Hand-over after the visit to the office-furniture dealer

They want a sit-stand desk riser: a raised top that stands loose on an existing desk and lifts a laptop from sitting to standing height. Their customers rent fixed desks, can't replace them, and have no free socket nearby. They expect to sell 20,000 a year.

What it has to do:
- The top gives at least 520 x 350 mm for a small laptop (about 1.2 kg) and a mouse.
- Down, its surface is no more than 165 mm above the desk. Up, it is at least 360 mm, with at least three raised heights that hold firmly.
- Through its whole movement it stays over a desk 750 mm deep with a wall behind.
- The top stays level within 1 degree.
- Held at any height, it carries 35 kg spread over the top.
- At full height, someone leaning on the front edge with 150 N must not tip it.
- With 3 kg on the top, raising it takes no more than 60 N from both hands together, and releasing it no more than 40 N from each hand.
- One hand alone must not be able to release it. If the user lets go half-way with the small laptop on it, the top must not drop.
- It stays shut when carried, weighs no more than 9.5 kg, and comes out of the box ready to use.
- Ten moves a day for five years, in a dry office. It must not mark the desk.

Price: the dealer wants to sell at 130 euros, so it should leave our factory for about 45.

The maker is a metal-fittings shop. It has no welders, and assembly is bench work with ordinary hand tools.

The designer's answer:

## What the loads come to

The brief asks for 35 kg, or 343 N. I size for 400 N spread over the top. The moving parts add an estimated 50 N.

Three cases govern. Locked at the lowest raised height, the load has its longest lever on the lock. Folded, the top rests on its stops and the linkage takes a couple. At full height, a push on the front edge tries to tip the riser.

## Getting from 165 to 360 mm and staying level

A scissor lift stays over its base. With 400 mm links and 110 mm taken up by feet, brackets and board, though, its sliding ends travel about 85 mm. That means four guided tracks, all of which can rattle.

I choose a parallelogram on each side, with plain pivots only. Two equal arms, 298 mm between pivots, keep the top level. The surface stands at 110 mm + 298 mm x sin(arm angle): 145 mm folded at 6.8 degrees, then 268, 335, 382 and 406 mm at 32, 49, 66 and 83 degrees.

The price is that the top swings 260 mm toward the user as it rises. From its rearmost edge when folded to its foremost when raised, it needs 660 mm of desk.

The front pivot sits 120 mm ahead of the rear one and 37 mm higher. Folded, the arms' centrelines are then 51 mm apart. With level pivots they would be 14 mm apart, and 25 mm wide arms in the same plane would collide.

## Feet that reach under the raised top

At full height the top's centre is 123 mm behind the toe tips, and its front edge overhangs the pads by 77 mm. Shorter feet would look tidier when folded, but the toes are what stop tipping.

Each foot is a channel of 3 mm S235 steel, 26 mm wide, with a tall outer web for the pivots. Rubber pads reach out to the tips of toe and heel and protect the desk.

## Arms and crossbars without welding

The arms are S355 strip, 25 x 5 mm. Each steps inward by 7 mm twice, which leaves room for the lock plate's cheek and its bolt heads inside the line of the feet.

Folded under 400 N, about 610 N runs along an arm. If one end took the whole 14 mm offset, the 11 mm of metal beside its bush would see about 210 MPa, against a yield of 355.

Three aluminium extrusions tie the sides together, one between the feet and one between each pair of arms. Screws go into ports in the section, so nothing is welded. The hollow section also saves mass. The arms' screw holes are 6.2 mm, close on M6, to keep the two sides in step.

Each pivot bolt clamps a ground sleeve, and a PTFE-lined bush in the arm turns on it. Tightening the bolt therefore doesn't pinch the joint, and the bush takes the daily wear.

## Carrying the weight without a socket

A motor needs power, and a gas strut costs more than a coiled spring. At 45 euros I use two tension springs, each from half-way up the rear arm to the front lower pivot.

The wire is 2.7 mm, with 52 coils and a free length of 182 mm. The rate is about 1.7 N/mm. Folded, the spring is stretched 94 mm and pulls 160 N. At full height it is stretched 4.6 mm and pulls 8 N.

The pull has the least leverage at the bottom, where the pair lifts the top with only 30 N. Stronger springs would help there, but an empty top would then run upward in mid-travel.

## Holding still, then locking

Friction alone can't be the lock. At the first step the load makes (400 + 50 - 56 N) x 0.253 m = 100 N m. A brake that strong would stop the user too.

So there are two devices. At each upper front pivot a disc spring presses the arm against a nylon washer with about 570 N. That gives an estimated 2 N m of drag a side, enough to steady the top and laptop between steps.

The lock is a 5.92 mm hardened pin on each side. It enters one of four holes in the front arm's head, 35 mm from the pivot. Each pin takes 100 N m / (2 x 35 mm) = 1,420 N. A fifth, looser hole holds the folded top down until the paddles are squeezed, while rubber bumpers on the base bar take the load. A stop pin ends the travel 0.3 degrees past the last hole.

## Fingers under both edges

A paddle hangs under each side edge, where the hands already grip. Squeezing it draws the pin 6.7 mm outward, clear of the arm by 1.4 mm. Either pin alone locks the linkage, so both hands are needed.

The return spring pushes 17 N at rest and 30 N when drawn. With a leverage of about 1.8, that is 17 N at the fingers.

## Making 20,000 a year

Feet, brackets, lock plates and arms are blanked, pierced and bent in dies, then powder coated with the bores masked. The sheet-metal channels and angles keep one thickness and a bend radius equal to it. Lock holes are reamed, because their play shows at the top.

Paddles are zinc die castings, with draft and even walls. Anchors, sleeves and pins are cold headed, and the running fits are ground.

The top is routed 9 mm MDF with a PVC rim. Its screws go right through to lock nuts, since thin MDF holds threads poorly. Screws, nuts, washers, bushes, clips and disc springs are bought in standard sizes.

The rear arm serves both sides, and one bar length serves both arm pairs. That saves tools.

## Putting it together

The feet go onto the base bar, then pads and bumpers. Bushes are pressed into the loose arms. Each pair of arms is hung on its crossbar by one slack screw an end and bolted to the feet. Brakes, brackets, stop pins and lock plates follow, then paddles and lock pins.

With both pins home, the second crossbar screws go in and all are tightened, which sets the two sides in step. The top goes on next. The lift springs are hooked on last, at full height, where they pull least. The riser is then folded and strapped shut for the box.

## Check against the brief

- Top at least 520 x 350 mm: met, 600 x 400 mm over the rim.
- Height: met, 145 mm folded (146 over the rim) and 406 mm raised, with four raised steps. The first step is coarse, at 123 mm.
- Desk depth 750 mm: met, 660 mm.
- Level within 1 degree: true by geometry; play to be tested.
- 35 kg spread: to be tested. The worst stress I find outside the springs is about 350 MPa, in the lock pin's clip groove, in steel hardened to 38 HRC. Folded, the bracket's 2.5 mm edge presses on 9 mm of thin bumper with about 210 N. That is 9 MPa, which will cut the rubber, so before release the bracket's heel needs a foot turned inward, clear of the rear arm, and the bumper must reach further in beneath it.
- 150 N on the front edge: estimated to tip at about 200 N; to be tested.
- Raising 3 kg with 60 N: missed slightly. Folded, it takes 79 - 30 N for the weight and 14 N for the brakes, or 63 N. At the first step it is about 39 N. Before release, helper springs must add 25 N of lift when folded, fading out evenly up to the first step, which leaves 63 - 25 = 38 N. About the lower pivots that is 25 N x 0.296 m = 7.4 N m, or 3.7 N m a side. Their wire, their seats and the room for them beside the lift springs have still to be worked out, and the model doesn't have them yet.
- Release within 40 N: estimated 28 N at worst with 3 kg; to be tested. Above about 4.5 kg the first step would exceed 40 N unless the hands take some weight.
- Two-handed release: met, the paddles' grips are over 500 mm apart and either pin locks the linkage.
- No drop when let go: partly missed. With the laptop the brakes hold above about 230 mm. Below that the top sinks onto its bumpers. The helper springs must stop this too: folded, it lacks 62 - 30 - 14 = 18 N, so their 25 N leaves 7 N for errors in the estimated weight and drag. An empty top can creep up to the next hole.
- Shut when carried: met with the strap on, not without it. The fifth hole alone isn't enough, because lifting the riser by its paddles draws the pins and lets the base fall open on hands or feet. So a 25 mm webbing strap, 1.2 m long, is buckled from front to back round the board and the base bar, where the paddles can't undo it. The base pulls on it with 32 N, the lift springs with 30 N and the helper springs will add 25 N, 87 N in all. With the front strand slanting, that puts about 70 N in the webbing, which is little for it and its buckle. Forgetting the strap remains a risk, so a label on top of the board, above each paddle, says to buckle it before lifting the riser off the desk. That leaves the point open: the dealer has still to say whether a strap will do. If not, the folded top needs a latch that the paddles can't draw. The model is drawn raised and leaves out the strap and the labels.
- Mass: met. I aimed for 7.5 kg; the pieces add up to about 8.4 kg, which leaves 1.1 kg of the 9.5 for the strap and the helper springs.
- Ready to use: met, it ships assembled, and only the strap has to come off.
- Five years' use: to be tested over 18,250 moves, chiefly for wear in the brakes. The fatigue of the lift springs' loops has to be worked out first.
- Desk unmarked: not shown yet. Only rubber touches it, but some rubbers stain lacquer, so a non-staining grade must be chosen and tried on desk tops.
- 45 euros: not costed; parts and assembly must be priced at 20,000 a year before tools are ordered. Coiled springs, shared parts and die-made steel serve it.

The toes stand 183 mm ahead of the folded top. I accept that for stability when raised.

design.py (build123d, millimetres) builds the pieces and their assembly, and ends with product, the parts list, where each made piece names the folder of its shop programs. Its other words: bodies: what moves as one, the first standing still; joins: how the copies of a body hold; joints: a tree, each at 0 in the pose drawn; after: joints that move first; holds_by: the pair that keeps a setting, or hand, or load; flexible: thin and springy; stops: copies that meet at the end of a range; loops: pins that close a linkage; followers: pushed along until they touch; springs: their two ends; order: each copy with the way it comes from, and how far; show: about six seconds of the product at work; prop: only held or worked on; carries: the load of its use; yearly: how many are made in a year; spec: the ratings, loads, sizes and flows of such a product.

FILE: design.py
"""Sit-stand desk riser: a top on two spring-assisted parallelograms, braked at the pivots and pin-locked at four steps."""
from functools import cache
from math import acos, cos, degrees, radians, sin, tan

from build123d import *


# Top. Everything under it is placed from the middle of the board's underside.
TOP_W, TOP_D, TOP_R, BOARD_T = 600, 400, 36, 9
RIM_T, RIM_H, RIM_R = 2, 11, 0.9
RIM_GAP = 0.2  # butt joint at the back
FIX_X, FIX_Y = 178, 92
M5_HOLE, M5_SINK, M6_HOLE, M8_HOLE = 5.5, 11.2, 6.6, 8.2

# Linkage. Pairs are (y, z); angles are those of the arms above the desk.
FRONT_PIVOT, REAR_PIVOT = Vector(-148, 65), Vector(-28, 28)
TOP_FRONT_PIVOT = Vector(48, -36)
TOP_REAR_PIVOT = TOP_FRONT_PIVOT + REAR_PIVOT - FRONT_PIVOT
POSE = 49
FOLDED, STEPS = 6.8, (32, POSE, 66, 83)
HIGHEST = STEPS[-1] + 0.3  # on the stop pins; the lock pins' tapers find the last hole from 0.7 degrees off

# Arms
ARM_L, ARM_W, ARM_T, ARM_BEND_R = 298, 25, 5, 10
JOG, JOG_ANGLE = 7, 30
FRONT_JOGS, REAR_JOGS = (19, 226), (33, 252)
FRONT_BAR_AT, REAR_BAR_AT, STUD_AT = 116, 173, 141.5
BAR_HOLE = 6.2  # close on the M6 screws, so that the two sides stay in step
LOCK_R, LOCK_DIP, SECTOR_RIM, HEAD_R = 35, 22, 6.5, 16  # lock sector
LOCK_HOLE, CATCH_HOLE = 6, 6.6  # H7 at the steps; wide when folded, so that the bumpers bear the load
NOSE_R, NOSE_ANGLE = 37, 55  # the sector's nose, which meets the stop pin

# Pivots: each bolt clamps a ground sleeve, and the arm's bush turns on that
BUSH_BORE, BUSH_D, BUSH_L, BUSH_FLANGE_D, BUSH_WALL = 12, 14, 7, 20, 1  # flanged composite bush, housing H7
SLEEVE_D, END_PLAY = 11.95, 0.25  # f7 once plated
SLEEVE_L, EYE_SINK = BUSH_L + 2 * END_PLAY, BUSH_D + 2 * BUSH_WALL

# Brakes: at each upper front pivot a disc spring presses the sector onto a nylon washer with 570 N, for 2 N m of drag
DISC_D, DISC_BORE, DISC_T, DISC_FREE, DISC_FITTED = 25, 12.2, 0.7, 1.6, 1  # DIN 2093 C 25
SHIM_D, SHIM_T, FRICTION_D, FRICTION_BORE, FRICTION_T = 18, 1, 28, 15, 1.5
BRAKE_L = DISC_FITTED + SHIM_T + BUSH_WALL + ARM_T + FRICTION_T
REGISTER_D, REGISTER_L, REGISTER_HOLE = 9.97, 2.5, 10  # the brake sleeve's spigot, g6 once plated, in the lock plate's H7 hole

# Feet
FOOT_T, FOOT_W, LIP_H, RELIEF = 3, 26, 10, 3.5
TOE_Y, LIP_FRONT, WEB_FRONT, LIP_BACK, HEEL_Y, FOOT_BACK = -283, -248, -238, 180, 225, 245
WEB_EDGE = ((FOOT_BACK, 3, 5), (FOOT_BACK, 49, 5), (193, 49, 10), (177, 29, 6), (80, 29, 10), (-76, 79, 30),
            (-166, 79, 19), (-186, 43, 20), (-212, 41, 10), (WEB_FRONT, 10))  # corners as (y, z, radius)
PAD_W, PAD_L, PAD_T = FOOT_W - 4 * FOOT_T, 80, 2  # as wide as the floor's flat
PAD_YS = TOE_Y + PAD_L / 2 + 0.5, HEEL_Y - PAD_L / 2 - 0.5  # out to the tips of toe and heel

# Crossbars
BAR_W, BAR_T, BAR_R, PORT_PITCH, PORT_SLIT = 40, 12, 1.5, 29, 2.5
BAR_WALL, BAR_VOID, PORT_D, TAP_D, TAP_DEPTH = 1.8, 19, 5, 6, 16
BASE_BAR_AT = Vector(236, 25)
BUMPER_L, BUMPER_W, BUMPER_T, BUMPER_Z = 28, BAR_T - 2 * BAR_R, 1.5, BASE_BAR_AT.Y + BAR_W / 2

# Brackets
PLATE_T, FLANGE_W, BRACKET_FRONT, BRACKET_BACK = 2.5, 56, -108, 191
HEEL_DEPTH = FRONT_PIVOT.Y + ARM_L * sin(radians(FOLDED)) - TOP_FRONT_PIVOT.Y - BUMPER_Z - BUMPER_T
BRACKET_EDGE = ((BRACKET_FRONT, -38, 3), (-45, -38, 20), (30, -68, 20), (105, -68, 5), (124, -HEEL_DEPTH, 8), (BRACKET_BACK, -HEEL_DEPTH, 15))

# Faces across the width, from the outside in
FOOT_X = 245
ARM_X = FOOT_X - FOOT_T - END_PLAY - BUSH_WALL
ARM_MID_X, ARM_TOP_X = ARM_X - JOG, ARM_X - 2 * JOG
LOCK_X = ARM_TOP_X + FRICTION_T
BRACKET_X = LOCK_X - BRAKE_L
BASE_BAR_L, ARM_BAR_L = 2 * (FOOT_X - FOOT_T), 2 * (ARM_MID_X - ARM_T)

# Lift springs: each pulls 160 N folded and 8 N at full height; over the four steps, the pair balances top and laptop to within the brakes' drag
SPRING_X, SPRING_D, SPRING_WIRE = 216, 21, 2.7  # loops on the coil's axis
SPRING_COILS, SPRING_FREE = 52, 182  # coils just apart, with no initial tension
ANCHOR_D, NECK_D, NECK_L, ANCHOR_BORE = 18, 12, 3.4, 8.4
ANCHOR_X = SPRING_X - NECK_L / 2
LOWER_ANCHOR_L, UPPER_ANCHOR_L = FOOT_X - FOOT_T - SLEEVE_L - ANCHOR_X, ARM_MID_X - ARM_T - ANCHOR_X

# Lock; x counts from the lock plate's inner face
LOCK_T, CHEEK_FRONT, LOCK_FRONT, LOCK_BACK, LOCK_W, GUIDE_W, TAB_W = 3, -104, -84, 39, 31.5, 15, 14
ROOF_Z = -0.5  # clear of the board
CHEEK_EDGE = ((CHEEK_FRONT, -10, 5), (CHEEK_FRONT, -37, 6), (-84, -37, 6), (-66, -24, 6), (-5, -24, 5), (4, -61, 10),
              (85, -61, 10), (85, -40, 10), (58, -12, 10))
SPACER_D, SPACER_BORE, FRONT_BOLT = 12, 6.4, Vector(-95, -29)  # spacer
STOP_D, SPIGOT_D, STOP_HOLE, STOP_REACH = 11, 7.9, 8, 30  # a reamed hole in the cheek places the stop pin
STOP_AT = TOP_FRONT_PIVOT - Vector(STOP_REACH, STOP_D / 2).rotate(Axis.Z, HIGHEST + NOSE_ANGLE)
PIN_AT = TOP_FRONT_PIVOT - Vector(LOCK_R, 0).rotate(Axis.Z, LOCK_DIP)
PIN_D, PIN_NOSE, PIN_HEAD_D, PIN_HEAD_T = 5.92, FRICTION_T + ARM_T + 0.3, 9, 2  # ground, with play for the scatter of the holes
TAPER_L, TAPER_ANGLE = 3, 8  # the nose finds a hole 0.4 off, and is too slim to be pushed out by the load
COLLAR_X, COLLAR_D, WASHER_T = 7.4, 18, 1.6  # ISO 7093 M6 washer that the finger pushes
CLIP_X, CLIP_GROOVE, CLIP_D, CLIP_T = COLLAR_X + WASHER_T, 5, 11, 0.7  # DIN 6799 size 5
CLIP_SLOT = CLIP_T + 0.05
PIN_GRIP = LOCK_W - CLIP_X - CLIP_SLOT
RETURN_D, RETURN_WIRE, RETURN_COILS, RETURN_FREE = 8.5, 0.9, 8, 28  # 17 N home, 30 N drawn
RETURN_L = LOCK_W - LOCK_T - CLIP_X - CLIP_T
HINGE_X, HINGE_Z, HINGE_D, HINGE_HOLE = 14, -27, 4, 4.3
HINGE_GROOVE, HINGE_CLIP_D, HINGE_CLIP_T = 3.2, 7, 0.6  # DIN 6799 size 3.2
HINGE_GRIP, HINGE_SLOT = LOCK_BACK - LOCK_FRONT + 1, HINGE_CLIP_T + 0.05

# Paddles; x and z count from the hinge
PADDLE_FRONT, PADDLE_BACK, BLADE_X, PADDLE_REACH, PADDLE_EDGE = -141, -39, 16, 47, 8
KNEE, PADDLE_OUT, PADDLE_DROP, PADDLE_SPAN, SKIRT = 16, 55, 2, 150, 6
PADDLE_WALL, DRAFT, SPINE_R, SPINE_OUT, EAR_R = 2.5, 1.5, 9.5, 10, 6
HUB_D, HUB_L, HUB_FRONT, HUB_BACK = 8.4, 1.3, LOCK_FRONT + LOCK_T + 0.7, LOCK_BACK - LOCK_T - 0.7
FINGER_W, FINGER_T, FORK_W, FINGER_L = 16, 4, 9.4, 22  # about half the blade's reach
SQUEEZE, SPINE_H = 18, ROOF_Z - LOCK_T - HINGE_Z  # at full squeeze the paddle's back lies on the lock plate's roof
FINGER_X = LOCK_T + FINGER_T - HINGE_X
PIN_STROKE = FINGER_X * cos(radians(SQUEEZE)) + FINGER_L * sin(radians(SQUEEZE)) + HINGE_X - COLLAR_X

# The load, no part of the riser: four plain slabs
LAPTOP_W, LAPTOP_D, LAPTOP_T, LAPTOP_X = 258, 180, 10, -5
LID = Plane(Location((0, LAPTOP_D / 2 - 5, 2), (84, 0, 0)))

BASE = (Align.CENTER, Align.CENTER, Align.MIN)


def outline(*corners):
    """A face from its corners, each (u, v) or (u, v, radius)."""
    face = Face(Wire.make_polygon([corner[:2] for corner in corners]))
    for u, v, radius in (corner for corner in corners if len(corner) == 3):
        face = face.fillet_2d(radius, [face.vertices().sort_by_distance((u, v, 0))[0]])
    return face if face.normal_at().Z > 0 else -face


def bend(centre, outward, along, length, t):
    """A quarter bend of inside radius t; it starts toward `outward` and turns right-handed about `along`."""
    with BuildPart() as quarter:
        with BuildSketch(Plane(centre, x_dir=outward, z_dir=along)):
            Circle(2 * t)
            Circle(t, mode=Mode.SUBTRACT)
            Rectangle(2 * t, 2 * t, align=Align.MIN, mode=Mode.INTERSECT)
        extrude(amount=length)
    return quarter.part


@cache
def make_tube(outer, bore, length):
    with BuildPart() as tube:
        Cylinder(outer / 2, length, align=BASE)
        Hole(bore / 2)
    return tube.part


def make_top():
    with BuildPart() as top:
        with BuildSketch():
            RectangleRounded(TOP_W - 2 * RIM_T, TOP_D - 2 * RIM_T, TOP_R - RIM_T)
        extrude(amount=BOARD_T)
        with Locations((0, 0, BOARD_T)), GridLocations(2 * FIX_X, 2 * FIX_Y, 2, 2):
            CounterSinkHole(M5_HOLE / 2, M5_SINK / 2, counter_sink_angle=90)
    return top.part


def make_rim():
    with BuildPart() as rim:
        with BuildSketch():
            RectangleRounded(TOP_W, TOP_D, TOP_R)
            RectangleRounded(TOP_W - 2 * RIM_T, TOP_D - 2 * RIM_T, TOP_R - RIM_T, mode=Mode.SUBTRACT)
        extrude(amount=RIM_H / 2, both=True)
        fillet(rim.faces().filter_by(Plane.XY).edges(), RIM_R)
        with Locations((0, TOP_D / 2)):
            Box(RIM_GAP, 4 * RIM_T, 2 * RIM_H, mode=Mode.SUBTRACT)
    return rim.part


def make_right_foot():
    """A channel: tall outer web, floor with a flat toe and heel, low inner lip. The lip runs on past the web, to stiffen the toe."""
    outer, inner, root = -2 * FOOT_T, 2 * FOOT_T - FOOT_W, PAD_T + 2 * FOOT_T
    toe, lip, heel, ear = WEB_FRONT - RELIEF, LIP_FRONT - RELIEF, LIP_BACK + RELIEF, HEEL_Y + RELIEF
    with BuildPart() as foot:
        with BuildSketch(Plane.XY.offset(PAD_T)):  # floor
            add(outline((outer, HEEL_Y), (outer, toe, 1.5), (0, toe, 3), (0, TOE_Y, 12), (-FOOT_W, TOE_Y, 12), (-FOOT_W, lip, 3),
                        (inner, lip, 1.5), (inner, heel, 1.5), (-FOOT_W, heel, 3), (-FOOT_W, HEEL_Y, 8)))
        extrude(amount=FOOT_T)
        with BuildSketch(Plane.YZ):  # web
            add(outline((WEB_FRONT, root), (ear, root, 1.5), (ear, 3, 2), *WEB_EDGE))
            with Locations(FRONT_PIVOT, REAR_PIVOT):
                Circle(M8_HOLE / 2, mode=Mode.SUBTRACT)
            with Locations(BASE_BAR_AT), GridLocations(0, PORT_PITCH, 1, 2):
                Circle(M6_HOLE / 2, mode=Mode.SUBTRACT)
        extrude(amount=-FOOT_T)
        with BuildSketch(Plane.YZ.offset(-FOOT_W)):  # lip
            add(outline((LIP_FRONT, root), (LIP_BACK, root), (LIP_BACK, PAD_T + LIP_H, 3), (LIP_FRONT, PAD_T + LIP_H, 3)))
        extrude(amount=FOOT_T)
        add(bend((outer, WEB_FRONT, root), (1, 0, 0), (0, 1, 0), HEEL_Y - WEB_FRONT, FOOT_T))
        add(bend((inner, LIP_FRONT, root), (0, 0, -1), (0, 1, 0), LIP_BACK - LIP_FRONT, FOOT_T))
    return foot.part


def make_left_foot():
    return mirror(make_right_foot(), Plane.YZ)


@cache
def make_pad():
    with BuildPart() as pad:
        with BuildSketch():
            RectangleRounded(PAD_W, PAD_L, 5)
        extrude(amount=PAD_T)
    return pad.part


@cache
def make_bumper():
    with BuildPart() as bumper:
        with BuildSketch():
            RectangleRounded(BUMPER_L, BUMPER_W, 1)
        extrude(amount=BUMPER_T)
    return bumper.part


def bar_section():
    with BuildSketch() as section:
        RectangleRounded(BAR_W, BAR_T, BAR_R)
        RectangleRounded(BAR_VOID, BAR_T - 2 * BAR_WALL, 1.5, mode=Mode.SUBTRACT)
        with GridLocations(PORT_PITCH, 0, 2, 1):
            Circle(PORT_D / 2, mode=Mode.SUBTRACT)
        with GridLocations(BAR_W, 0, 2, 1):
            Rectangle(BAR_W - PORT_PITCH, PORT_SLIT, mode=Mode.SUBTRACT)
        fillet(section.vertices().filter_by(lambda corner: abs(abs(corner.Y) - PORT_SLIT / 2) < 0.01), 0.4)
    return section.sketch


def make_bar(length):
    """An extrusion along x with a screw port open along each edge, tapped M6 at both ends."""
    with BuildPart() as bar:
        with BuildSketch(Plane.YZ):
            add(bar_section())
        extrude(amount=length / 2, both=True)
        with Locations(Plane.YZ.offset(length / 2), Plane.ZY.offset(length / 2).rotated((90, 0, 0))), GridLocations(PORT_PITCH, 0, 2, 1):
            Hole(TAP_D / 2, TAP_DEPTH)
    return bar.part


def make_base_bar():
    return make_bar(BASE_BAR_L)


def make_arm_bar():
    return make_bar(ARM_BAR_L)


def jogged(blank, jogs):
    """An arm along y from its lower pivot: the blank, stepped inward twice."""
    run, shift = JOG / tan(radians(JOG_ANGLE)), ARM_T * tan(radians(JOG_ANGLE / 2))
    tight, wide = ARM_BEND_R, ARM_BEND_R + ARM_T
    outside, inside = [(0, -ARM_W)], [(-ARM_T, -ARM_W)]
    for x, y in zip((0, -JOG), jogs):
        outside += [(x, y + shift / 2, wide), (x - JOG, y + run + shift / 2, tight)]
        inside += [(x - ARM_T, y - shift / 2, tight), (x - JOG - ARM_T, y + run - shift / 2, wide)]
    with BuildPart() as arm:
        with BuildSketch():
            add(outline(*outside, (-2 * JOG, ARM_L + ARM_W), (-2 * JOG - ARM_T, ARM_L + ARM_W), *reversed(inside)))
        extrude(amount=2 * ARM_W, both=True)
        with BuildSketch(Plane.YZ):
            add(blank)
        extrude(amount=ARM_W, both=True, mode=Mode.INTERSECT)
        with Locations(Plane.YZ, Plane((-2 * JOG - ARM_T, ARM_L, 0), z_dir=(-1, 0, 0))):  # eyes, chamfered under the bush's flange
            CounterSinkHole(BUSH_D / 2, EYE_SINK / 2, 2 * ARM_T, counter_sink_angle=90)
    return arm.part


def make_rear_arm():
    half = ARM_W / 2
    with BuildSketch() as blank:
        add(outline((0, -half), (ARM_L + half, -half, 8), (ARM_L + half, half, 8), (0, half)))
        Circle(half)
        with Locations((STUD_AT, 0)):
            Circle(M8_HOLE / 2, mode=Mode.SUBTRACT)
        with Locations((REAR_BAR_AT, 0)), GridLocations(PORT_PITCH, 0, 2, 1):
            Circle(BAR_HOLE / 2, mode=Mode.SUBTRACT)
    return jogged(blank.sketch, REAR_JOGS)


def make_right_front_arm():
    """Its head is the lock sector, with a hole for each step, a catch for the folded top, and a nose for the stop."""
    head = Vector(ARM_L, 0)
    catch, *holes = (head - Vector(LOCK_R, 0).rotate(Axis.Z, LOCK_DIP - angle) for angle in (FOLDED, *STEPS))
    nose, last = head - Vector(NOSE_R, 0).rotate(Axis.Z, NOSE_ANGLE), 180 + LOCK_DIP - STEPS[-1]
    sweep = degrees(acos((HEAD_R - SECTOR_RIM) / LOCK_R))
    with BuildSketch() as blank:
        with BuildLine():  # sector
            rim = CenterArc(head, LOCK_R + SECTOR_RIM, last, STEPS[-1] - FOLDED)
            corner = CenterArc(holes[-1], SECTOR_RIM, last - sweep, sweep)
            Polyline(rim @ 1, nose, head, head + Vector(HEAD_R, 0).rotate(Axis.Z, last - sweep), corner @ 0)
        make_face()
        with Locations(head):
            Circle(HEAD_R)
        with Locations(head / 2):
            SlotCenterToCenter(ARM_L, ARM_W)
        roots = [(ARM_L - LOCK_R - SECTOR_RIM, side * ARM_W / 2, 0) for side in SIDES]
        for at in *roots, nose, head + (nose - head) * HEAD_R / NOSE_R:
            fillet(blank.vertices().sort_by_distance(at)[0], 4)
        with Locations(holes):
            Circle(LOCK_HOLE / 2, mode=Mode.SUBTRACT)
        with Locations(catch):
            Circle(CATCH_HOLE / 2, mode=Mode.SUBTRACT)
        with Locations((FRONT_BAR_AT, 0)), GridLocations(PORT_PITCH, 0, 2, 1):
            Circle(BAR_HOLE / 2, mode=Mode.SUBTRACT)
    return jogged(blank.sketch, FRONT_JOGS)


def make_left_front_arm():
    return mirror(make_right_front_arm(), Plane.YZ)


def lock_holes(*own):
    """The front bolt's hole, which bracket and lock plate share, and their own, each (place, diameter)."""
    with BuildSketch() as holes:
        for at, d in (FRONT_BOLT, M6_HOLE), *own:
            with Locations(at):
                Circle(d / 2)
    return holes.sketch


def make_right_bracket():
    """An angle under the top; its deep heel lands on a bumper when folded."""
    root = -2 * PLATE_T
    with BuildPart() as bracket:
        with BuildSketch():  # flange
            add(outline((root, BRACKET_FRONT), (root, BRACKET_BACK), (-20, BRACKET_BACK, 5), (-FLANGE_W, FIX_Y + 14, 10), (-FLANGE_W, BRACKET_FRONT, 8)))
            with Locations((FIX_X - BRACKET_X, 0)), GridLocations(0, 2 * FIX_Y, 1, 2):
                Circle(M5_HOLE / 2, mode=Mode.SUBTRACT)
        extrude(amount=-PLATE_T)
        with BuildSketch(Plane.YZ):  # web
            add(outline((BRACKET_FRONT, root), *BRACKET_EDGE, (BRACKET_BACK, root)))
            add(lock_holes((TOP_FRONT_PIVOT, M8_HOLE), (STOP_AT, M8_HOLE), (TOP_REAR_PIVOT, M8_HOLE)), mode=Mode.SUBTRACT)
        extrude(amount=-PLATE_T)
        add(bend((root, BRACKET_FRONT, root), (0, 0, 1), (0, 1, 0), BRACKET_BACK - BRACKET_FRONT, PLATE_T))
    return bracket.part


def make_left_bracket():
    return mirror(make_right_bracket(), Plane.YZ)


def make_right_lock_plate():
    """A cheek outside the sector, with a guide for the lock pin and two tabs for the paddle's hinge."""
    zone = 2 * LOCK_T
    front, back, edge, root = LOCK_FRONT + zone, LOCK_BACK - zone, LOCK_W - zone, ROOF_Z - zone
    guide, tab, ear = PIN_AT.X - GUIDE_W / 2, HINGE_X - TAB_W / 2, HINGE_Z - TAB_W / 2
    with BuildPart() as plate:
        with BuildSketch(Plane.XY.offset(ROOF_Z)):  # roof
            add(outline((zone, front), (edge, front), (edge, back), (zone, back)))
        extrude(amount=-LOCK_T)
        with BuildSketch(Plane.YZ):  # cheek, cut high where the arm's offset passes
            add(outline((front, root), (front, CHEEK_EDGE[0][1], 2), *CHEEK_EDGE, (back, -12, 5), (back, root)))
            add(lock_holes((TOP_FRONT_PIVOT, REGISTER_HOLE), (STOP_AT, STOP_HOLE), (PIN_AT, LOCK_HOLE)), mode=Mode.SUBTRACT)
        extrude(amount=LOCK_T)
        add(bend((zone, front, root), (-1, 0, 0), (0, 1, 0), back - front, LOCK_T))
        with BuildSketch(Plane.YZ.offset(LOCK_W)):  # guide, reamed in line with the cheek; its tip hangs a little below the paddle
            end = PIN_AT.Y - GUIDE_W / 2
            add(outline((guide, root), (guide, end, 7), (guide + GUIDE_W, end, 7), (guide + GUIDE_W, root)))
            with Locations(PIN_AT):
                Circle(LOCK_HOLE / 2, mode=Mode.SUBTRACT)
        extrude(amount=-LOCK_T)
        add(bend((edge, guide, root), (0, 0, 1), (0, 1, 0), GUIDE_W, LOCK_T))
        for y in LOCK_FRONT + LOCK_T, LOCK_BACK:  # hinge tabs
            with BuildSketch(Plane.XZ.offset(-y)):
                add(outline((tab, root), (tab, ear, 6), (tab + TAB_W, ear, 6), (tab + TAB_W, root)))
                with Locations((HINGE_X, HINGE_Z)):
                    Circle(HINGE_HOLE / 2, mode=Mode.SUBTRACT)
            extrude(amount=LOCK_T)
        add(bend((tab, front, root), (0, 0, 1), (1, 0, 0), TAB_W, LOCK_T))
        add(bend((tab, back, root), (0, 1, 0), (1, 0, 0), TAB_W, LOCK_T))
    return plate.part


def make_left_lock_plate():
    return mirror(make_right_lock_plate(), Plane.YZ)

def paddle_body(inset=0):
    """The paddle's drafted outside down to the finger's tip, or with an inset its hollow."""
    inner, front, back = FINGER_X - (inset or FINGER_T), HUB_FRONT + HUB_L, HUB_BACK - HUB_L
    heel, ridge, knee = (Vector(x, z).rotate(Axis.Z, -SQUEEZE) for x, z in ((-SPINE_R, -2 * FINGER_L), (-SPINE_R, SPINE_H), (KNEE, SPINE_H)))
    with BuildPart() as body:
        with BuildSketch(Plane.XY.offset(-FINGER_L)):  # spine and blade
            add(outline((inner, front, 5), (BLADE_X, front, 1.5), (BLADE_X, PADDLE_FRONT, 5), (PADDLE_REACH, PADDLE_FRONT, 5),
                        (PADDLE_REACH, PADDLE_BACK, 5), (SPINE_OUT, PADDLE_BACK, 3), (SPINE_OUT, back, 5), (inner, back, 5)))
            offset(amount=-inset)
        extrude(amount=FINGER_L + SPINE_H + 1, taper=DRAFT)
        with BuildSketch(Plane.XZ):  # its back, which leans away from the cheek
            add(outline((heel.X, heel.Y), (PADDLE_OUT, heel.Y), (PADDLE_OUT, PADDLE_DROP), (knee.X, knee.Y, 50), (ridge.X, ridge.Y, SPINE_R)))
            offset(amount=-inset)
        extrude(amount=PADDLE_SPAN, both=True, mode=Mode.INTERSECT)
        crest = body.faces().filter_by(lambda face: face.normal_at().Z > 0.1)
        fillet([edge for edge in body.edges() if sum(edge in face.edges() for face in crest) == 1], 1 if inset else 3)
    return body.part

def under_skirt():
    """All that lies under the paddle's skirt, but for its hinge's ears and its forked finger."""
    tip, root, fork = FINGER_W / 2, FINGER_W / 2 + 1, FORK_W / 2
    with BuildPart() as below:
        with BuildSketch(Plane.XZ):
            add(outline((-KNEE, 0), (SPINE_OUT, 0), (BLADE_X, SKIRT, 3), (PADDLE_OUT, PADDLE_DROP - PADDLE_EDGE), (PADDLE_OUT, -FINGER_L), (-KNEE, -FINGER_L)))
            Circle(EAR_R, mode=Mode.SUBTRACT)
        extrude(amount=PADDLE_SPAN, both=True)
        with BuildSketch(Plane.YZ):  # finger
            with Locations((PIN_AT.X, -FINGER_L)):
                add(outline((-tip, 0), (-fork - 0.2, 0), (-fork, 10, 4), (fork, 10, 4), (fork + 0.2, 0), (tip, 0), (root, FINGER_L), (-2 * root, FINGER_L)))
        extrude(amount=-KNEE, mode=Mode.SUBTRACT)
    return below.part


def make_right_paddle():
    """A shell open downward, about its hinge; its finger straddles the lock pin."""
    with BuildPart() as paddle:
        add(paddle_body())
        with BuildSketch(Plane.XZ.offset(-HUB_BACK)):  # hubs
            Circle(HUB_D / 2)
        extrude(amount=HUB_BACK - HUB_FRONT)
        add(paddle_body(PADDLE_WALL), mode=Mode.SUBTRACT)
        add(under_skirt(), mode=Mode.SUBTRACT)
        with Locations(Plane.XZ):
            Cylinder(HINGE_HOLE / 2, 2 * PADDLE_SPAN, mode=Mode.SUBTRACT)
    return paddle.part


def make_left_paddle():
    return mirror(make_right_paddle(), Plane.YZ)


@cache
def make_pin(d, length, head_d, head_t, groove_d, groove_at, groove_w, taper_l, taper_angle):
    """A headed pin that points down from its head's bearing face, grooved for an E-clip."""
    tip = d / 2 - taper_l * tan(radians(taper_angle))
    with BuildPart() as pin:
        with BuildSketch(Plane.XZ):
            add(outline((0, -length), (tip, -length, 0.4), (d / 2, taper_l - length), (d / 2, 0, 0.1), (head_d / 2, 0), (head_d / 2, head_t, 0.5), (0, head_t)))
            with Locations((groove_d / 2, -groove_at)):
                Rectangle(d, groove_w, align=(Align.MIN, Align.MAX), mode=Mode.SUBTRACT)
        revolve(axis=Axis.Z)
    return pin.part


def make_lock_pin(d=PIN_D):
    return make_pin(d, LOCK_W + PIN_NOSE, PIN_HEAD_D, PIN_HEAD_T, CLIP_GROOVE, PIN_GRIP, CLIP_SLOT, TAPER_L, TAPER_ANGLE)


def make_hinge_pin():
    return make_pin(HINGE_D, HINGE_GRIP + 3.5, 7, 1.5, HINGE_GROOVE, HINGE_GRIP, HINGE_SLOT, 0.8, 30)


@cache
def make_stop_pin():
    """Shut in between bracket and cheek, with a spigot in each"""
    half = BRAKE_L / 2
    with BuildPart() as stop:
        with BuildSketch(Plane.XZ):
            add(outline((0, 0), (STOP_D / 2, 0), (STOP_D / 2, half, 0.5), (SPIGOT_D / 2, half), (SPIGOT_D / 2, half + PLATE_T, 0.5), (0, half + PLATE_T)))
            mirror(about=Plane.XZ)
        revolve(axis=Axis.Z)
    return stop.part


@cache
def make_anchor(length):
    """A sleeve with a neck for the spring's loop."""
    with BuildPart() as anchor:
        with BuildSketch(Plane.XZ):
            add(outline((ANCHOR_BORE / 2, 0), (NECK_D / 2, 0), (NECK_D / 2, NECK_L, 0.4), (ANCHOR_D / 2, NECK_L, 0.5),
                        (ANCHOR_D / 2, length, 0.5), (ANCHOR_BORE / 2, length)))
        revolve(axis=Axis.Z)
    return anchor.part


def make_lower_anchor():
    return make_anchor(LOWER_ANCHOR_L)


def make_upper_anchor():
    return make_anchor(UPPER_ANCHOR_L)


def make_spacer():
    return make_tube(SPACER_D, SPACER_BORE, BRAKE_L)


def make_pivot_sleeve():
    return make_tube(SLEEVE_D, M8_HOLE, SLEEVE_L)


def make_brake_sleeve(stock=0):
    """Its spigot centres the sector on the lock plate, so that the holes meet the lock pin; `stock` is left for grinding."""
    bore, spigot, outer = M8_HOLE / 2, REGISTER_D / 2 + stock, SLEEVE_D / 2 + stock
    shoulder, tip = BRAKE_L + stock, BRAKE_L + REGISTER_L
    with BuildPart() as sleeve:
        with BuildSketch(Plane.XZ):
            add(outline((bore, -stock), (outer, -stock), (outer, shoulder), (spigot, shoulder), (spigot, tip, 0.5 + stock), (bore, tip)))
        revolve(axis=Axis.Z)
    return sleeve.part


def on_arm(pivot, distance):
    return pivot + Vector(distance, 0).rotate(Axis.Z, POSE)


STUD = on_arm(REAR_PIVOT, STUD_AT)
SPRING_WAY = (STUD - FRONT_PIVOT).normalized()
SPRING_L = (STUD - FRONT_PIVOT).length + NECK_D + SPRING_WIRE
SPRING_START = FRONT_PIVOT - SPRING_WAY * (NECK_D + SPRING_WIRE) / 2
UPPER_FRONT, UPPER_REAR = on_arm(FRONT_PIVOT, ARM_L), on_arm(REAR_PIVOT, ARM_L)
TOP_AT = UPPER_FRONT - TOP_FRONT_PIVOT
LOCK_AT = TOP_AT + PIN_AT


def make_lift_spring():
    return make_tube(SPRING_D, SPRING_D - 2 * SPRING_WIRE, SPRING_L)


def make_return_spring():
    return make_tube(RETURN_D, RETURN_D - 2 * RETURN_WIRE, RETURN_L)


# Bought parts
@cache
def make_button_screw(d, length):
    """ISO 7380"""
    head_d, head_h, key = {6: (10.5, 3.3, 4), 8: (14, 4.4, 5)}[d]
    with BuildPart() as screw:
        with BuildSketch(Plane.XZ):
            with BuildLine():
                Polyline((0.6 * key, head_h), (0, head_h), (0, -length), (d / 2, -length), (d / 2, 0), (head_d / 2, 0), (head_d / 2, 0.15 * head_h))
                RadiusArc((head_d / 2, 0.15 * head_h), (0.6 * key, head_h), -0.6 * head_d)
            make_face()
        revolve(axis=Axis.Z)
        with BuildSketch(Plane.XY.offset(head_h)):
            RegularPolygon(key / 2, 6, major_radius=False)
        extrude(amount=-0.6 * head_h, mode=Mode.SUBTRACT)
    return screw.part


@cache
def make_top_screw():
    """ISO 10642 M5 x 20"""
    with BuildPart() as screw:
        with BuildSketch(Plane.XZ):
            add(outline((0, 0), (0, -20), (2.5, -20), (2.5, 2.5 - M5_SINK / 2), (M5_SINK / 2, 0)))
        revolve(axis=Axis.Z)
        with BuildSketch():
            RegularPolygon(1.5, 6, major_radius=False)
        extrude(amount=-2, mode=Mode.SUBTRACT)
    return screw.part


@cache
def make_lock_nut(d):
    """ISO 7040"""
    flats, hexagon, height = {5: (8, 4.7, 6.2), 6: (10, 5.2, 7), 8: (13, 6.8, 9.2)}[d]
    with BuildPart() as nut:
        with BuildSketch():
            RegularPolygon(flats / 2, 6, major_radius=False)
        extrude(amount=hexagon)
        Cylinder(0.47 * flats, height, align=BASE)
        fillet(nut.edges().sort_by(Axis.Z)[-1], 1)
        Hole(d / 2)
    return nut.part


@cache
def make_clip(groove, outer, t):
    """DIN 6799, open toward +x"""
    with BuildPart() as clip:
        with BuildSketch():
            Circle(outer / 2)
            Circle(groove / 2, mode=Mode.SUBTRACT)
            Rectangle(outer, 0.8 * groove, align=(Align.MIN, Align.CENTER), mode=Mode.SUBTRACT)
        extrude(amount=t)
    return clip.part


def make_bush():
    """Rolled from lined strip; its joint and lead-in are left off"""
    with BuildPart() as bush:
        Cylinder(BUSH_FLANGE_D / 2, BUSH_WALL, align=BASE)
        with Locations((0, 0, BUSH_WALL - BUSH_L)):
            Cylinder(BUSH_D / 2, BUSH_L, align=BASE)
        Hole(BUSH_BORE / 2)
    return bush.part


@cache
def make_disc_spring():
    """DIN 2093, at its free height, down from its inner edge."""
    with BuildPart() as disc:
        with BuildSketch(Plane.XZ):
            add(outline((DISC_BORE / 2, 0), (DISC_BORE / 2, -DISC_T), (DISC_D / 2, -DISC_FREE), (DISC_D / 2, DISC_T - DISC_FREE)))
        revolve(axis=Axis.Z)
    return disc.part


def make_laptop():
    """Only the load: a 10 inch laptop, open."""
    with BuildPart() as laptop:
        with BuildSketch():
            RectangleRounded(LAPTOP_W, LAPTOP_D, 6)
        extrude(amount=LAPTOP_T)
        with BuildSketch(LID):
            RectangleRounded(LAPTOP_W, LAPTOP_D + LAPTOP_T, 6, align=(Align.CENTER, Align.MIN))
        extrude(amount=-LAPTOP_T)
    return laptop.part


def make_laptop_screen():
    with BuildPart() as screen:
        with BuildSketch(LID), Locations((0, 2.5 * LAPTOP_T)):
            RectangleRounded(LAPTOP_W - 6, LAPTOP_D - 2 * LAPTOP_T, 4, align=(Align.CENTER, Align.MIN))
        extrude(amount=1)
    return screen.part


def make_laptop_keys():
    with BuildPart() as keys:
        with BuildSketch(Plane.XY.offset(LAPTOP_T)), Locations((0, 2 * LAPTOP_T)):
            RectangleRounded(LAPTOP_W - 16, LAPTOP_D / 2, 3)
        extrude(amount=1)
    return keys.part


SIDES = (-1, 1)  # odd copies are on the left, even ones on the right


def point(x, at):
    return [x, at.X, at.Y]


def across(x, *places, inward=False):
    """For each place a pair of locations, left and right, with z pointing outward or inward."""
    return [Location(point(side * x, at), (0, 90 * (-side if inward else side), 0)) for at in places for side in SIDES]


def copies(name, *numbers):
    return [f"{name}-{n}" for n in numbers]


if __name__ == "__main__":
    top = Location(point(0, TOP_AT))
    front, rear = (Location(point(0, pivot), (POSE, 0, 0)) for pivot in (FRONT_PIVOT, REAR_PIVOT))
    lock_bolt = TOP_AT + FRONT_BOLT
    ports = (-PORT_PITCH / 2, PORT_PITCH / 2)
    base_ports = [BASE_BAR_AT + Vector(0, port) for port in ports]
    arm_ports = [on_arm(pivot, at + port) for pivot, at in ((FRONT_PIVOT, FRONT_BAR_AT), (REAR_PIVOT, REAR_BAR_AT)) for port in ports]
    fixings = [top * Pos(side * FIX_X, y) for y in (-FIX_Y, FIX_Y) for side in SIDES]
    hinges = [top * Pos(side * (LOCK_X + HINGE_X), 0, HINGE_Z) for side in SIDES]
    springs = [Plane(point(side * SPRING_X, SPRING_START), x_dir=(0, -SPRING_WAY.Y, SPRING_WAY.X), z_dir=point(0, SPRING_WAY)).location for side in SIDES]
    laptop = top * Pos(LAPTOP_X, 0, BOARD_T)
    eye_x, web_x, head_x = FOOT_X - FOOT_T - SLEEVE_L, BRACKET_X - PLATE_T, BRACKET_X + SLEEVE_L + 2 * WASHER_T
    washers = across(eye_x, REAR_PIVOT, inward=True) + across(BRACKET_X, UPPER_REAR) + across(head_x, UPPER_REAR, inward=True)
    rear_arm, arm_bar, bush, bar_screw = make_rear_arm(), make_arm_bar(), make_bush(), make_button_screw(6, 16)
    assembly = Compound(children=[
        Pos(-FOOT_X, 0, 0) * make_left_foot(),  # Left foot-1
        Pos(FOOT_X, 0, 0) * make_right_foot(),  # Right foot-1
        *[Pos(side * (FOOT_X - FOOT_W / 2), y) * make_pad() for y in PAD_YS for side in SIDES],  # Pad
        Location(point(0, BASE_BAR_AT), (90, 0, 0)) * make_base_bar(),  # Base bar-1
        *[Pos(side * (BASE_BAR_L - BUMPER_L) / 2, BASE_BAR_AT.X, BUMPER_Z) * make_bumper() for side in SIDES],  # Bumper
        front * Pos(-ARM_X, 0, 0) * make_left_front_arm(),  # Left front arm-1
        front * Pos(ARM_X, 0, 0) * make_right_front_arm(),  # Right front arm-1
        rear * Pos(-ARM_X, 0, 0) * Rot(0, 180, 0) * rear_arm,  # Rear arm-1
        rear * Pos(ARM_X, 0, 0) * rear_arm,  # Rear arm-2
        front * Pos(0, FRONT_BAR_AT, 0) * arm_bar,  # Arm bar-1
        rear * Pos(0, REAR_BAR_AT, 0) * arm_bar,  # Arm bar-2
        *[at * bar_screw for at in across(FOOT_X, *base_ports) + across(ARM_MID_X, *arm_ports)],  # Bar screw
        *[at * bush for at in across(ARM_X, FRONT_PIVOT, REAR_PIVOT) + across(ARM_TOP_X - ARM_T, UPPER_FRONT, UPPER_REAR, inward=True)],  # Bush
        *[at * make_pivot_sleeve() for at in across(eye_x, FRONT_PIVOT, REAR_PIVOT) + across(BRACKET_X + WASHER_T, UPPER_REAR)],  # Pivot sleeve
        *[at * make_brake_sleeve() for at in across(BRACKET_X, UPPER_FRONT)],  # Brake sleeve
        *[at * make_disc_spring() for at in across(BRACKET_X + DISC_FITTED, UPPER_FRONT)],  # Disc spring
        *[at * make_tube(SHIM_D, BUSH_BORE, SHIM_T) for at in across(BRACKET_X + DISC_FITTED, UPPER_FRONT)],  # Shim
        *[at * make_tube(FRICTION_D, FRICTION_BORE, FRICTION_T) for at in across(ARM_TOP_X, UPPER_FRONT)],  # Friction washer
        *[at * make_button_screw(8, 25) for at in across(FOOT_X, REAR_PIVOT) + across(LOCK_X + LOCK_T, UPPER_FRONT) + across(head_x, UPPER_REAR)],  # Pivot bolt
        *[at * make_tube(16, 8.4, WASHER_T) for at in washers],  # Pivot washer
        *[at * make_lock_nut(8) for at in across(eye_x - WASHER_T, REAR_PIVOT, inward=True) + across(web_x, UPPER_FRONT, UPPER_REAR, inward=True)],  # Pivot nut
        *[at * make_button_screw(8, 45) for at in across(FOOT_X, FRONT_PIVOT)],  # Anchor bolt
        *[at * make_button_screw(8, 35) for at in across(ARM_MID_X, STUD)],  # Stud bolt
        *[at * make_tube(ANCHOR_D, ANCHOR_BORE, WASHER_T) for at in across(ANCHOR_X, FRONT_PIVOT, STUD, inward=True)],  # Anchor washer
        *[at * make_lock_nut(8) for at in across(ANCHOR_X - WASHER_T, FRONT_PIVOT, STUD, inward=True)],  # Anchor nut
        *[at * make_lower_anchor() for at in across(ANCHOR_X, FRONT_PIVOT)],  # Lower anchor
        *[at * make_upper_anchor() for at in across(ANCHOR_X, STUD)],  # Upper anchor
        *[at * make_lift_spring() for at in springs],  # Lift spring
        top * Pos(-BRACKET_X, 0, 0) * make_left_bracket(),  # Left bracket-1
        top * Pos(BRACKET_X, 0, 0) * make_right_bracket(),  # Right bracket-1
        top * Pos(-LOCK_X, 0, 0) * make_left_lock_plate(),  # Left lock plate-1
        top * Pos(LOCK_X, 0, 0) * make_right_lock_plate(),  # Right lock plate-1
        *[at * make_spacer() for at in across(BRACKET_X, lock_bolt)],  # Spacer
        *[at * make_button_screw(6, 30) for at in across(LOCK_X + LOCK_T, lock_bolt)],  # Lock bolt
        *[at * make_stop_pin() for at in across(BRACKET_X + BRAKE_L / 2, TOP_AT + STOP_AT)],  # Stop pin
        *[at * make_lock_nut(6) for at in across(web_x, lock_bolt, inward=True)],  # Lock plate nut
        hinges[0] * make_left_paddle(),  # Left paddle-1
        hinges[1] * make_right_paddle(),  # Right paddle-1
        *[at * Location((0, LOCK_FRONT, 0), (90, 0, 0)) * make_hinge_pin() for at in hinges],  # Hinge pin
        *[at * Location((0, LOCK_FRONT + HINGE_GRIP, 0), (-90, 0, -90)) * make_clip(HINGE_GROOVE, HINGE_CLIP_D, HINGE_CLIP_T) for at in hinges],  # Hinge clip
        *[at * make_lock_pin() for at in across(LOCK_X + LOCK_W, LOCK_AT)],  # Lock pin
        *[at * make_tube(COLLAR_D, 6.4, WASHER_T) for at in across(LOCK_X + COLLAR_X, LOCK_AT)],  # Pin washer
        *[at * Rot(0, 0, turn) * make_clip(CLIP_GROOVE, CLIP_D, CLIP_T) for at, turn in zip(across(LOCK_X + CLIP_X, LOCK_AT), (180, 0))],  # Pin clip
        *[at * make_return_spring() for at in across(LOCK_X + CLIP_X + CLIP_T, LOCK_AT)],  # Return spring
        top * make_top(),  # Top-1
        top * Pos(0, 0, BOARD_T / 2) * make_rim(),  # Rim-1
        *[at * Pos(0, 0, BOARD_T) * make_top_screw() for at in fixings],  # Top screw
        *[at * Location((0, 0, -PLATE_T), (180, 0, 0)) * make_lock_nut(5) for at in fixings],  # Top nut
        laptop * make_laptop(),  # Laptop-1
        laptop * make_laptop_screen(),  # Laptop screen-1
        laptop * make_laptop_keys(),  # Laptop keys-1
    ])


def put(way, travel, *names):
    return {"put": list(names), "from": way, "travel": travel}


def pairs(name, *lefts, inside=False):
    """Steps that bring copies in along x: the given left ones and their right partners."""
    return [put([-side if inside else side, 0, 0], 45, *copies(name, *(n + (side > 0) for n in lefts))) for side in SIDES]


def bushed(arm, side, lower, upper):
    """An arm with its two bushes, which are pressed in while it is loose."""
    return {"group": f"bushed {arm}", "steps": [{"put": [arm]}, put([side, 0, 0], 20, f"Bush-{lower}"), put([-side, 0, 0], 20, f"Bush-{upper}")]}


def lock(hand, n, side):
    return [{"put": [f"{hand} paddle-1"], "path": [[0, 0, -34], [3.5 * side, 0, 0], [0, -240, 0]]},
            put([0, -1, 0], 160, f"Hinge pin-{n}"), put(DOWN, 15, f"Hinge clip-{n}"), put(DOWN, 20, f"Pin washer-{n}"),
            put(DOWN, 20, f"Return spring-{n}"), put([side, 0, 0], 70, f"Lock pin-{n}"), put(DOWN, 20, f"Pin clip-{n}")]


X, UP, DOWN = [1, 0, 0], [0, 0, 1], [0, 0, -1]
HANDS = (("Left", 1, -1), ("Right", 2, 1))
LAPTOP = ["Laptop-1", "Laptop screen-1", "Laptop keys-1"]
SQUEEZED, RELEASED = ({f"{hand} paddle": angle for hand, _, _ in HANDS} for angle in (SQUEEZE, 0))
WHITE, BRIGHT = "#eef0ec paint", "nickel"
product = {
    "name": "Sit-stand desk riser",
    "yearly": 20000,

    "pieces": {
        "Top": {"folder": "top", "material": "MDF", "finish": "#f6f6f8 paint"},
        "Rim": {"folder": "rim", "material": "PVC", "finish": "#eeeeea plastic"},
        **{name: {"folder": name.lower().replace(" ", "_"), "material": material, "finish": finish} for names, material, finish in (
            (("Left foot", "Right foot", "Left bracket", "Right bracket", "Left lock plate", "Right lock plate"), "mild steel S235", WHITE),
            (("Left front arm", "Right front arm", "Rear arm"), "structural steel S355", WHITE),
            (("Base bar", "Arm bar"), "aluminium 6063-T6", WHITE),
            (("Left paddle", "Right paddle"), "zinc", WHITE),
            (("Lower anchor", "Upper anchor", "Spacer", "Pivot sleeve", "Brake sleeve", "Stop pin", "Hinge pin"), "cold-heading steel C10C", BRIGHT),
            (("Lock pin",), "bolt steel 23MnB4", "zinc steel"),
            (("Lift spring", "Return spring"), "spring steel", BRIGHT),
            (("Pad",), "rubber", "light grey rubber"), (("Bumper",), "rubber", "white rubber")) for name in names},
        **{name: {"bought": size, "finish": BRIGHT} for name, size in (
            ("Bar screw", "ISO7380 M6x16"), ("Pivot bolt", "ISO7380 M8x25"), ("Anchor bolt", "ISO7380 M8x45"),
            ("Stud bolt", "ISO7380 M8x35"), ("Lock bolt", "ISO7380 M6x30"),
            ("Top screw", "ISO10642 M5x20"), ("Pivot washer", "ISO7089 M8"), ("Pivot nut", "ISO7040 M8"), ("Anchor nut", "ISO7040 M8"),
            ("Lock plate nut", "ISO7040 M6"), ("Top nut", "ISO7040 M5"), ("Hinge clip", "DIN6799 3.2"), ("Pin clip", "DIN6799 5"))},
        "Anchor washer": {"bought": "plain washer JIS B 1256 M8, 18 x 1.6", "material": "mild steel", "finish": BRIGHT, "grams": 2.5},
        "Pin washer": {"bought": "large or penny washer ISO7093 M6, 18 x 1.6, zinc steel", "material": "mild steel", "finish": "zinc steel", "grams": 2.8},
        "Disc spring": {"bought": "disc spring DIN 2093 C, 25 x 12.2 x 0.7, 600 N", "material": "spring steel 51CrV4", "finish": "phosphated, dark grey",
                        "grams": 2.05, "flexible": True},
        "Shim": {"bought": "shim ring 12 x 18 x 1, steel, DIN 988", "material": "steel strip, cold rolled", "finish": "steel", "grams": 1.11},
        "Friction washer": {"bought": "plastic washer M14, 15 x 28 x 1.5, thin, nylon", "material": "pa66", "finish": "white nylon", "grams": 0.75},
        "Bush": {"bought": "flanged composite bush 12 x 14 x 7, flange 20", "material": "mild steel strip with sintered bronze and PTFE lining",
                 "finish": "tin-plated steel", "grams": 3.35},
        **{name: {"bought": "laptop, 10 inch", "prop": True, "finish": finish, "grams": grams} for name, finish, grams in (
            ("Laptop", "aluminium", 1000), ("Laptop screen", "black plastic", 100), ("Laptop keys", "black plastic", 50))},
    },

    "bodies": {
        "base": ["Left foot-1", "Right foot-1", "Base bar-1"],
        "front arms": ["Left front arm-1", "Right front arm-1", "Arm bar-1", *copies("Bar screw", 5, 6, 7, 8), *copies("Bush", 1, 2, 5, 6)],
        "rear arms": ["Arm bar-2", *copies("Bar screw", 9, 10, 11, 12), *copies("Bush", 3, 4, 7, 8), *copies("Anchor washer", 3, 4), *copies("Anchor nut", 3, 4),
                      *(f"{name}-{n}" for name in ("Rear arm", "Stud bolt", "Upper anchor") for n in (1, 2))],
        "top": ["Top-1", "Rim-1", *LAPTOP, *copies("Pivot sleeve", 5, 6),
                *(f"{hand} {name}-1" for name in ("bracket", "lock plate") for hand, _, _ in HANDS),
                *(f"Pivot {name}-{n}" for name in ("bolt", "washer", "nut") for n in (3, 4, 5, 6)),
                *(f"{name}-{n}" for name in ("Brake sleeve", "Disc spring", "Shim", "Friction washer", "Stop pin") for n in (1, 2)),
                *(f"{name}-{n}" for name in ("Lock bolt", "Spacer", "Lock plate nut", "Hinge pin", "Hinge clip") for n in (1, 2)),
                *(f"{name}-{n}" for name in ("Top screw", "Top nut") for n in (1, 2, 3, 4))],
        **{f"{hand} paddle": [f"{hand} paddle-1"] for hand, _, _ in HANDS},
        # a return spring is listed with its pin, though its outer end stays on the guide
        **{f"{hand} pin": [f"Lock pin-{n}", f"Pin washer-{n}", f"Pin clip-{n}", f"Return spring-{n}"] for hand, n, _ in HANDS},
    },
    "joins": [
        ["Rim-1", "Top-1", "glue"], ["Laptop-1", "Top-1", "rests"],
        *([f"Pad-{n + pair}", f"{hand} foot-1", "glue"] for hand, n, _ in HANDS for pair in (0, 2)),
        *([f"Bumper-{n}", "Base bar-1", "glue"] for _, n, _ in HANDS),
        # the bushes are sold oversize, and drawn at the size that the eyes give them
        *([f"Bush-{n + pair}", f"{hand} front arm-1", "press"] for hand, n, _ in HANDS for pair in (0, 4)),
        *([f"Bush-{n + pair}", f"Rear arm-{n}", "press"] for _, n, _ in HANDS for pair in (2, 6)),
    ],
    "joints": [
        # both pins lock the upper front pivots, and with them the whole linkage; "lift" and "level" each name one
        {"name": "lift", "type": "hinge", "on": "base", "moves": "front arms", "at": point(0, FRONT_PIVOT), "axis": X,
         "range": [FOLDED - POSE, HIGHEST - POSE], "after": SQUEEZED, "holds_by": ["Lock pin-2", "Right front arm-1"]},
        {"name": "rear swing", "type": "hinge", "on": "base", "moves": "rear arms", "at": point(0, REAR_PIVOT), "axis": X,
         "range": [FOLDED - POSE, HIGHEST - POSE], "after": SQUEEZED},
        {"name": "level", "type": "hinge", "on": "front arms", "moves": "top", "at": point(0, UPPER_FRONT), "axis": X,
         "range": [POSE - HIGHEST, POSE - FOLDED], "after": SQUEEZED, "holds_by": ["Lock pin-1", "Left front arm-1"]},
        *({"name": f"{hand} paddle", "type": "hinge", "on": "top", "moves": f"{hand} paddle", "axis": [0, -side, 0], "range": [0, SQUEEZE],
           "at": point(side * (LOCK_X + HINGE_X), TOP_AT + Vector(0, HINGE_Z)), "holds_by": "hand"} for hand, _, side in HANDS),
        *({"name": f"{hand} pin", "type": "slide", "on": "top", "moves": f"{hand} pin", "axis": [side, 0, 0], "range": [0, PIN_STROKE],
           "at": point(side * LOCK_X, LOCK_AT)} for hand, _, side in HANDS),
    ],
    "loops": [{"between": ["top", "rear arms"], "at": point(0, UPPER_REAR), "axis": X}],
    "followers": [{"joint": f"{hand} pin", "between": [f"Pin washer-{n}", f"{hand} paddle-1"], "toward": -1} for hand, n, _ in HANDS],
    "stops": [
        *({"joint": "lift", "at": FOLDED - POSE, "between": [f"{hand} bracket-1", f"Bumper-{n}"]} for hand, n, _ in HANDS),
        *({"joint": "lift", "at": HIGHEST - POSE, "between": [f"{hand} front arm-1", f"Stop pin-{n}"]} for hand, n, _ in HANDS),
        *({"joint": f"{hand} paddle", "at": at, "between": [f"{hand} paddle-1", f"{hand} lock plate-1"]} for hand, _, _ in HANDS for at in (0, SQUEEZE)),
    ],
    "springs": [
        *({"copy": f"Lift spring-{n}", "from": ["base", point(side * SPRING_X, SPRING_START)],
           "to": ["rear arms", point(side * SPRING_X, SPRING_START + SPRING_WAY * SPRING_L)]} for _, n, side in HANDS),
        *({"copy": f"Return spring-{n}", "from": [f"{hand} pin", point(side * (LOCK_X + CLIP_X + CLIP_T), LOCK_AT)],
           "to": ["top", point(side * (LOCK_X + LOCK_W - LOCK_T), LOCK_AT)]} for hand, n, side in HANDS),
    ],
    "order": [
        {"put": ["Base bar-1"]}, *(put([side, 0, 0], 40, f"{hand} foot-1") for hand, _, side in HANDS),
        *pairs("Bar screw", 1, 3), put(DOWN, 10, *copies("Pad", 1, 2, 3, 4)), put(UP, 10, *copies("Bumper", 1, 2)),
        *(bushed(f"Rear arm-{n}", side, n + 2, n + 6) for _, n, side in HANDS),
        {"group": "rear frame", "steps": [
            {"put": ["Arm bar-2"]}, *(put([side, 0, 0], 30, f"@bushed Rear arm-{n}") for _, n, side in HANDS),
            *pairs("Bar screw", 9), *pairs("Pivot sleeve", 3, 5)]},
        put(UP, 100, "@rear frame"),
        *(bushed(f"{hand} front arm-1", side, n, n + 4) for hand, n, side in HANDS),
        {"group": "front frame", "steps": [
            {"put": ["Arm bar-1"]}, *(put([side, 0, 0], 30, f"@bushed {hand} front arm-1") for hand, _, side in HANDS),
            *pairs("Bar screw", 5), *pairs("Pivot sleeve", 1), *pairs("Brake sleeve", 1)]},
        put(UP, 100, "@front frame"),
        *pairs("Pivot bolt", 1), *pairs("Pivot washer", 1, inside=True), *pairs("Pivot nut", 1, inside=True),
        *pairs("Anchor bolt", 1), *pairs("Lower anchor", 1, inside=True), *pairs("Stud bolt", 1), *pairs("Upper anchor", 1, inside=True),
        *pairs("Pivot washer", 5), *pairs("Pivot bolt", 5), *pairs("Pivot washer", 3, inside=True),
        *pairs("Shim", 1, inside=True), *pairs("Disc spring", 1, inside=True), *(put([-side, 0, 0], 40, f"{hand} bracket-1") for hand, _, side in HANDS),
        *pairs("Friction washer", 1), *pairs("Stop pin", 1), *(put([side, 0, 0], 60, f"{hand} lock plate-1") for hand, _, side in HANDS),
        *pairs("Pivot bolt", 3), put([0, -1, 0], 30, *copies("Spacer", 1, 2)), *pairs("Lock bolt", 1),
        *pairs("Pivot nut", 3, 5, inside=True), *pairs("Lock plate nut", 1, inside=True),
        *(step for hand in HANDS for step in lock(*hand)),
        # the arm bars' second screws go in, and all eight are tightened, with both lock pins home: that sets the two sides in step
        *pairs("Bar screw", 7, 11),
        {"group": "board", "steps": [{"put": ["Top-1"]}, put(UP, 20, "Rim-1")]}, put(UP, 30, "@board"),
        put(UP, 30, *copies("Top screw", 1, 2, 3, 4)), put(DOWN, 20, *copies("Top nut", 1, 2, 3, 4)),
        *pairs("Lift spring", 1, inside=True), *pairs("Anchor washer", 1, 3, inside=True), *pairs("Anchor nut", 1, 3, inside=True),
        put(UP, 30, *LAPTOP),
    ],
    "show": [
        {"move": SQUEEZED, "seconds": 0.5}, {"move": {"lift": FOLDED - POSE}, "seconds": 1.6}, {"move": RELEASED, "seconds": 0.5},
        {"move": SQUEEZED, "seconds": 0.5}, {"move": {"lift": STEPS[-1] - POSE}, "seconds": 2.4}, {"move": RELEASED, "seconds": 0.5},
    ],
    "carries": [{"on": ["Top-1"], "newtons": 400}],
    "spec": {"size": [TOP_W, None, None], "grams": 7500,
             "work": [{"drive": "Right paddle", "by": "hand", "out": "Right pin", "travel": round(PIN_STROKE, 1)}]},
}
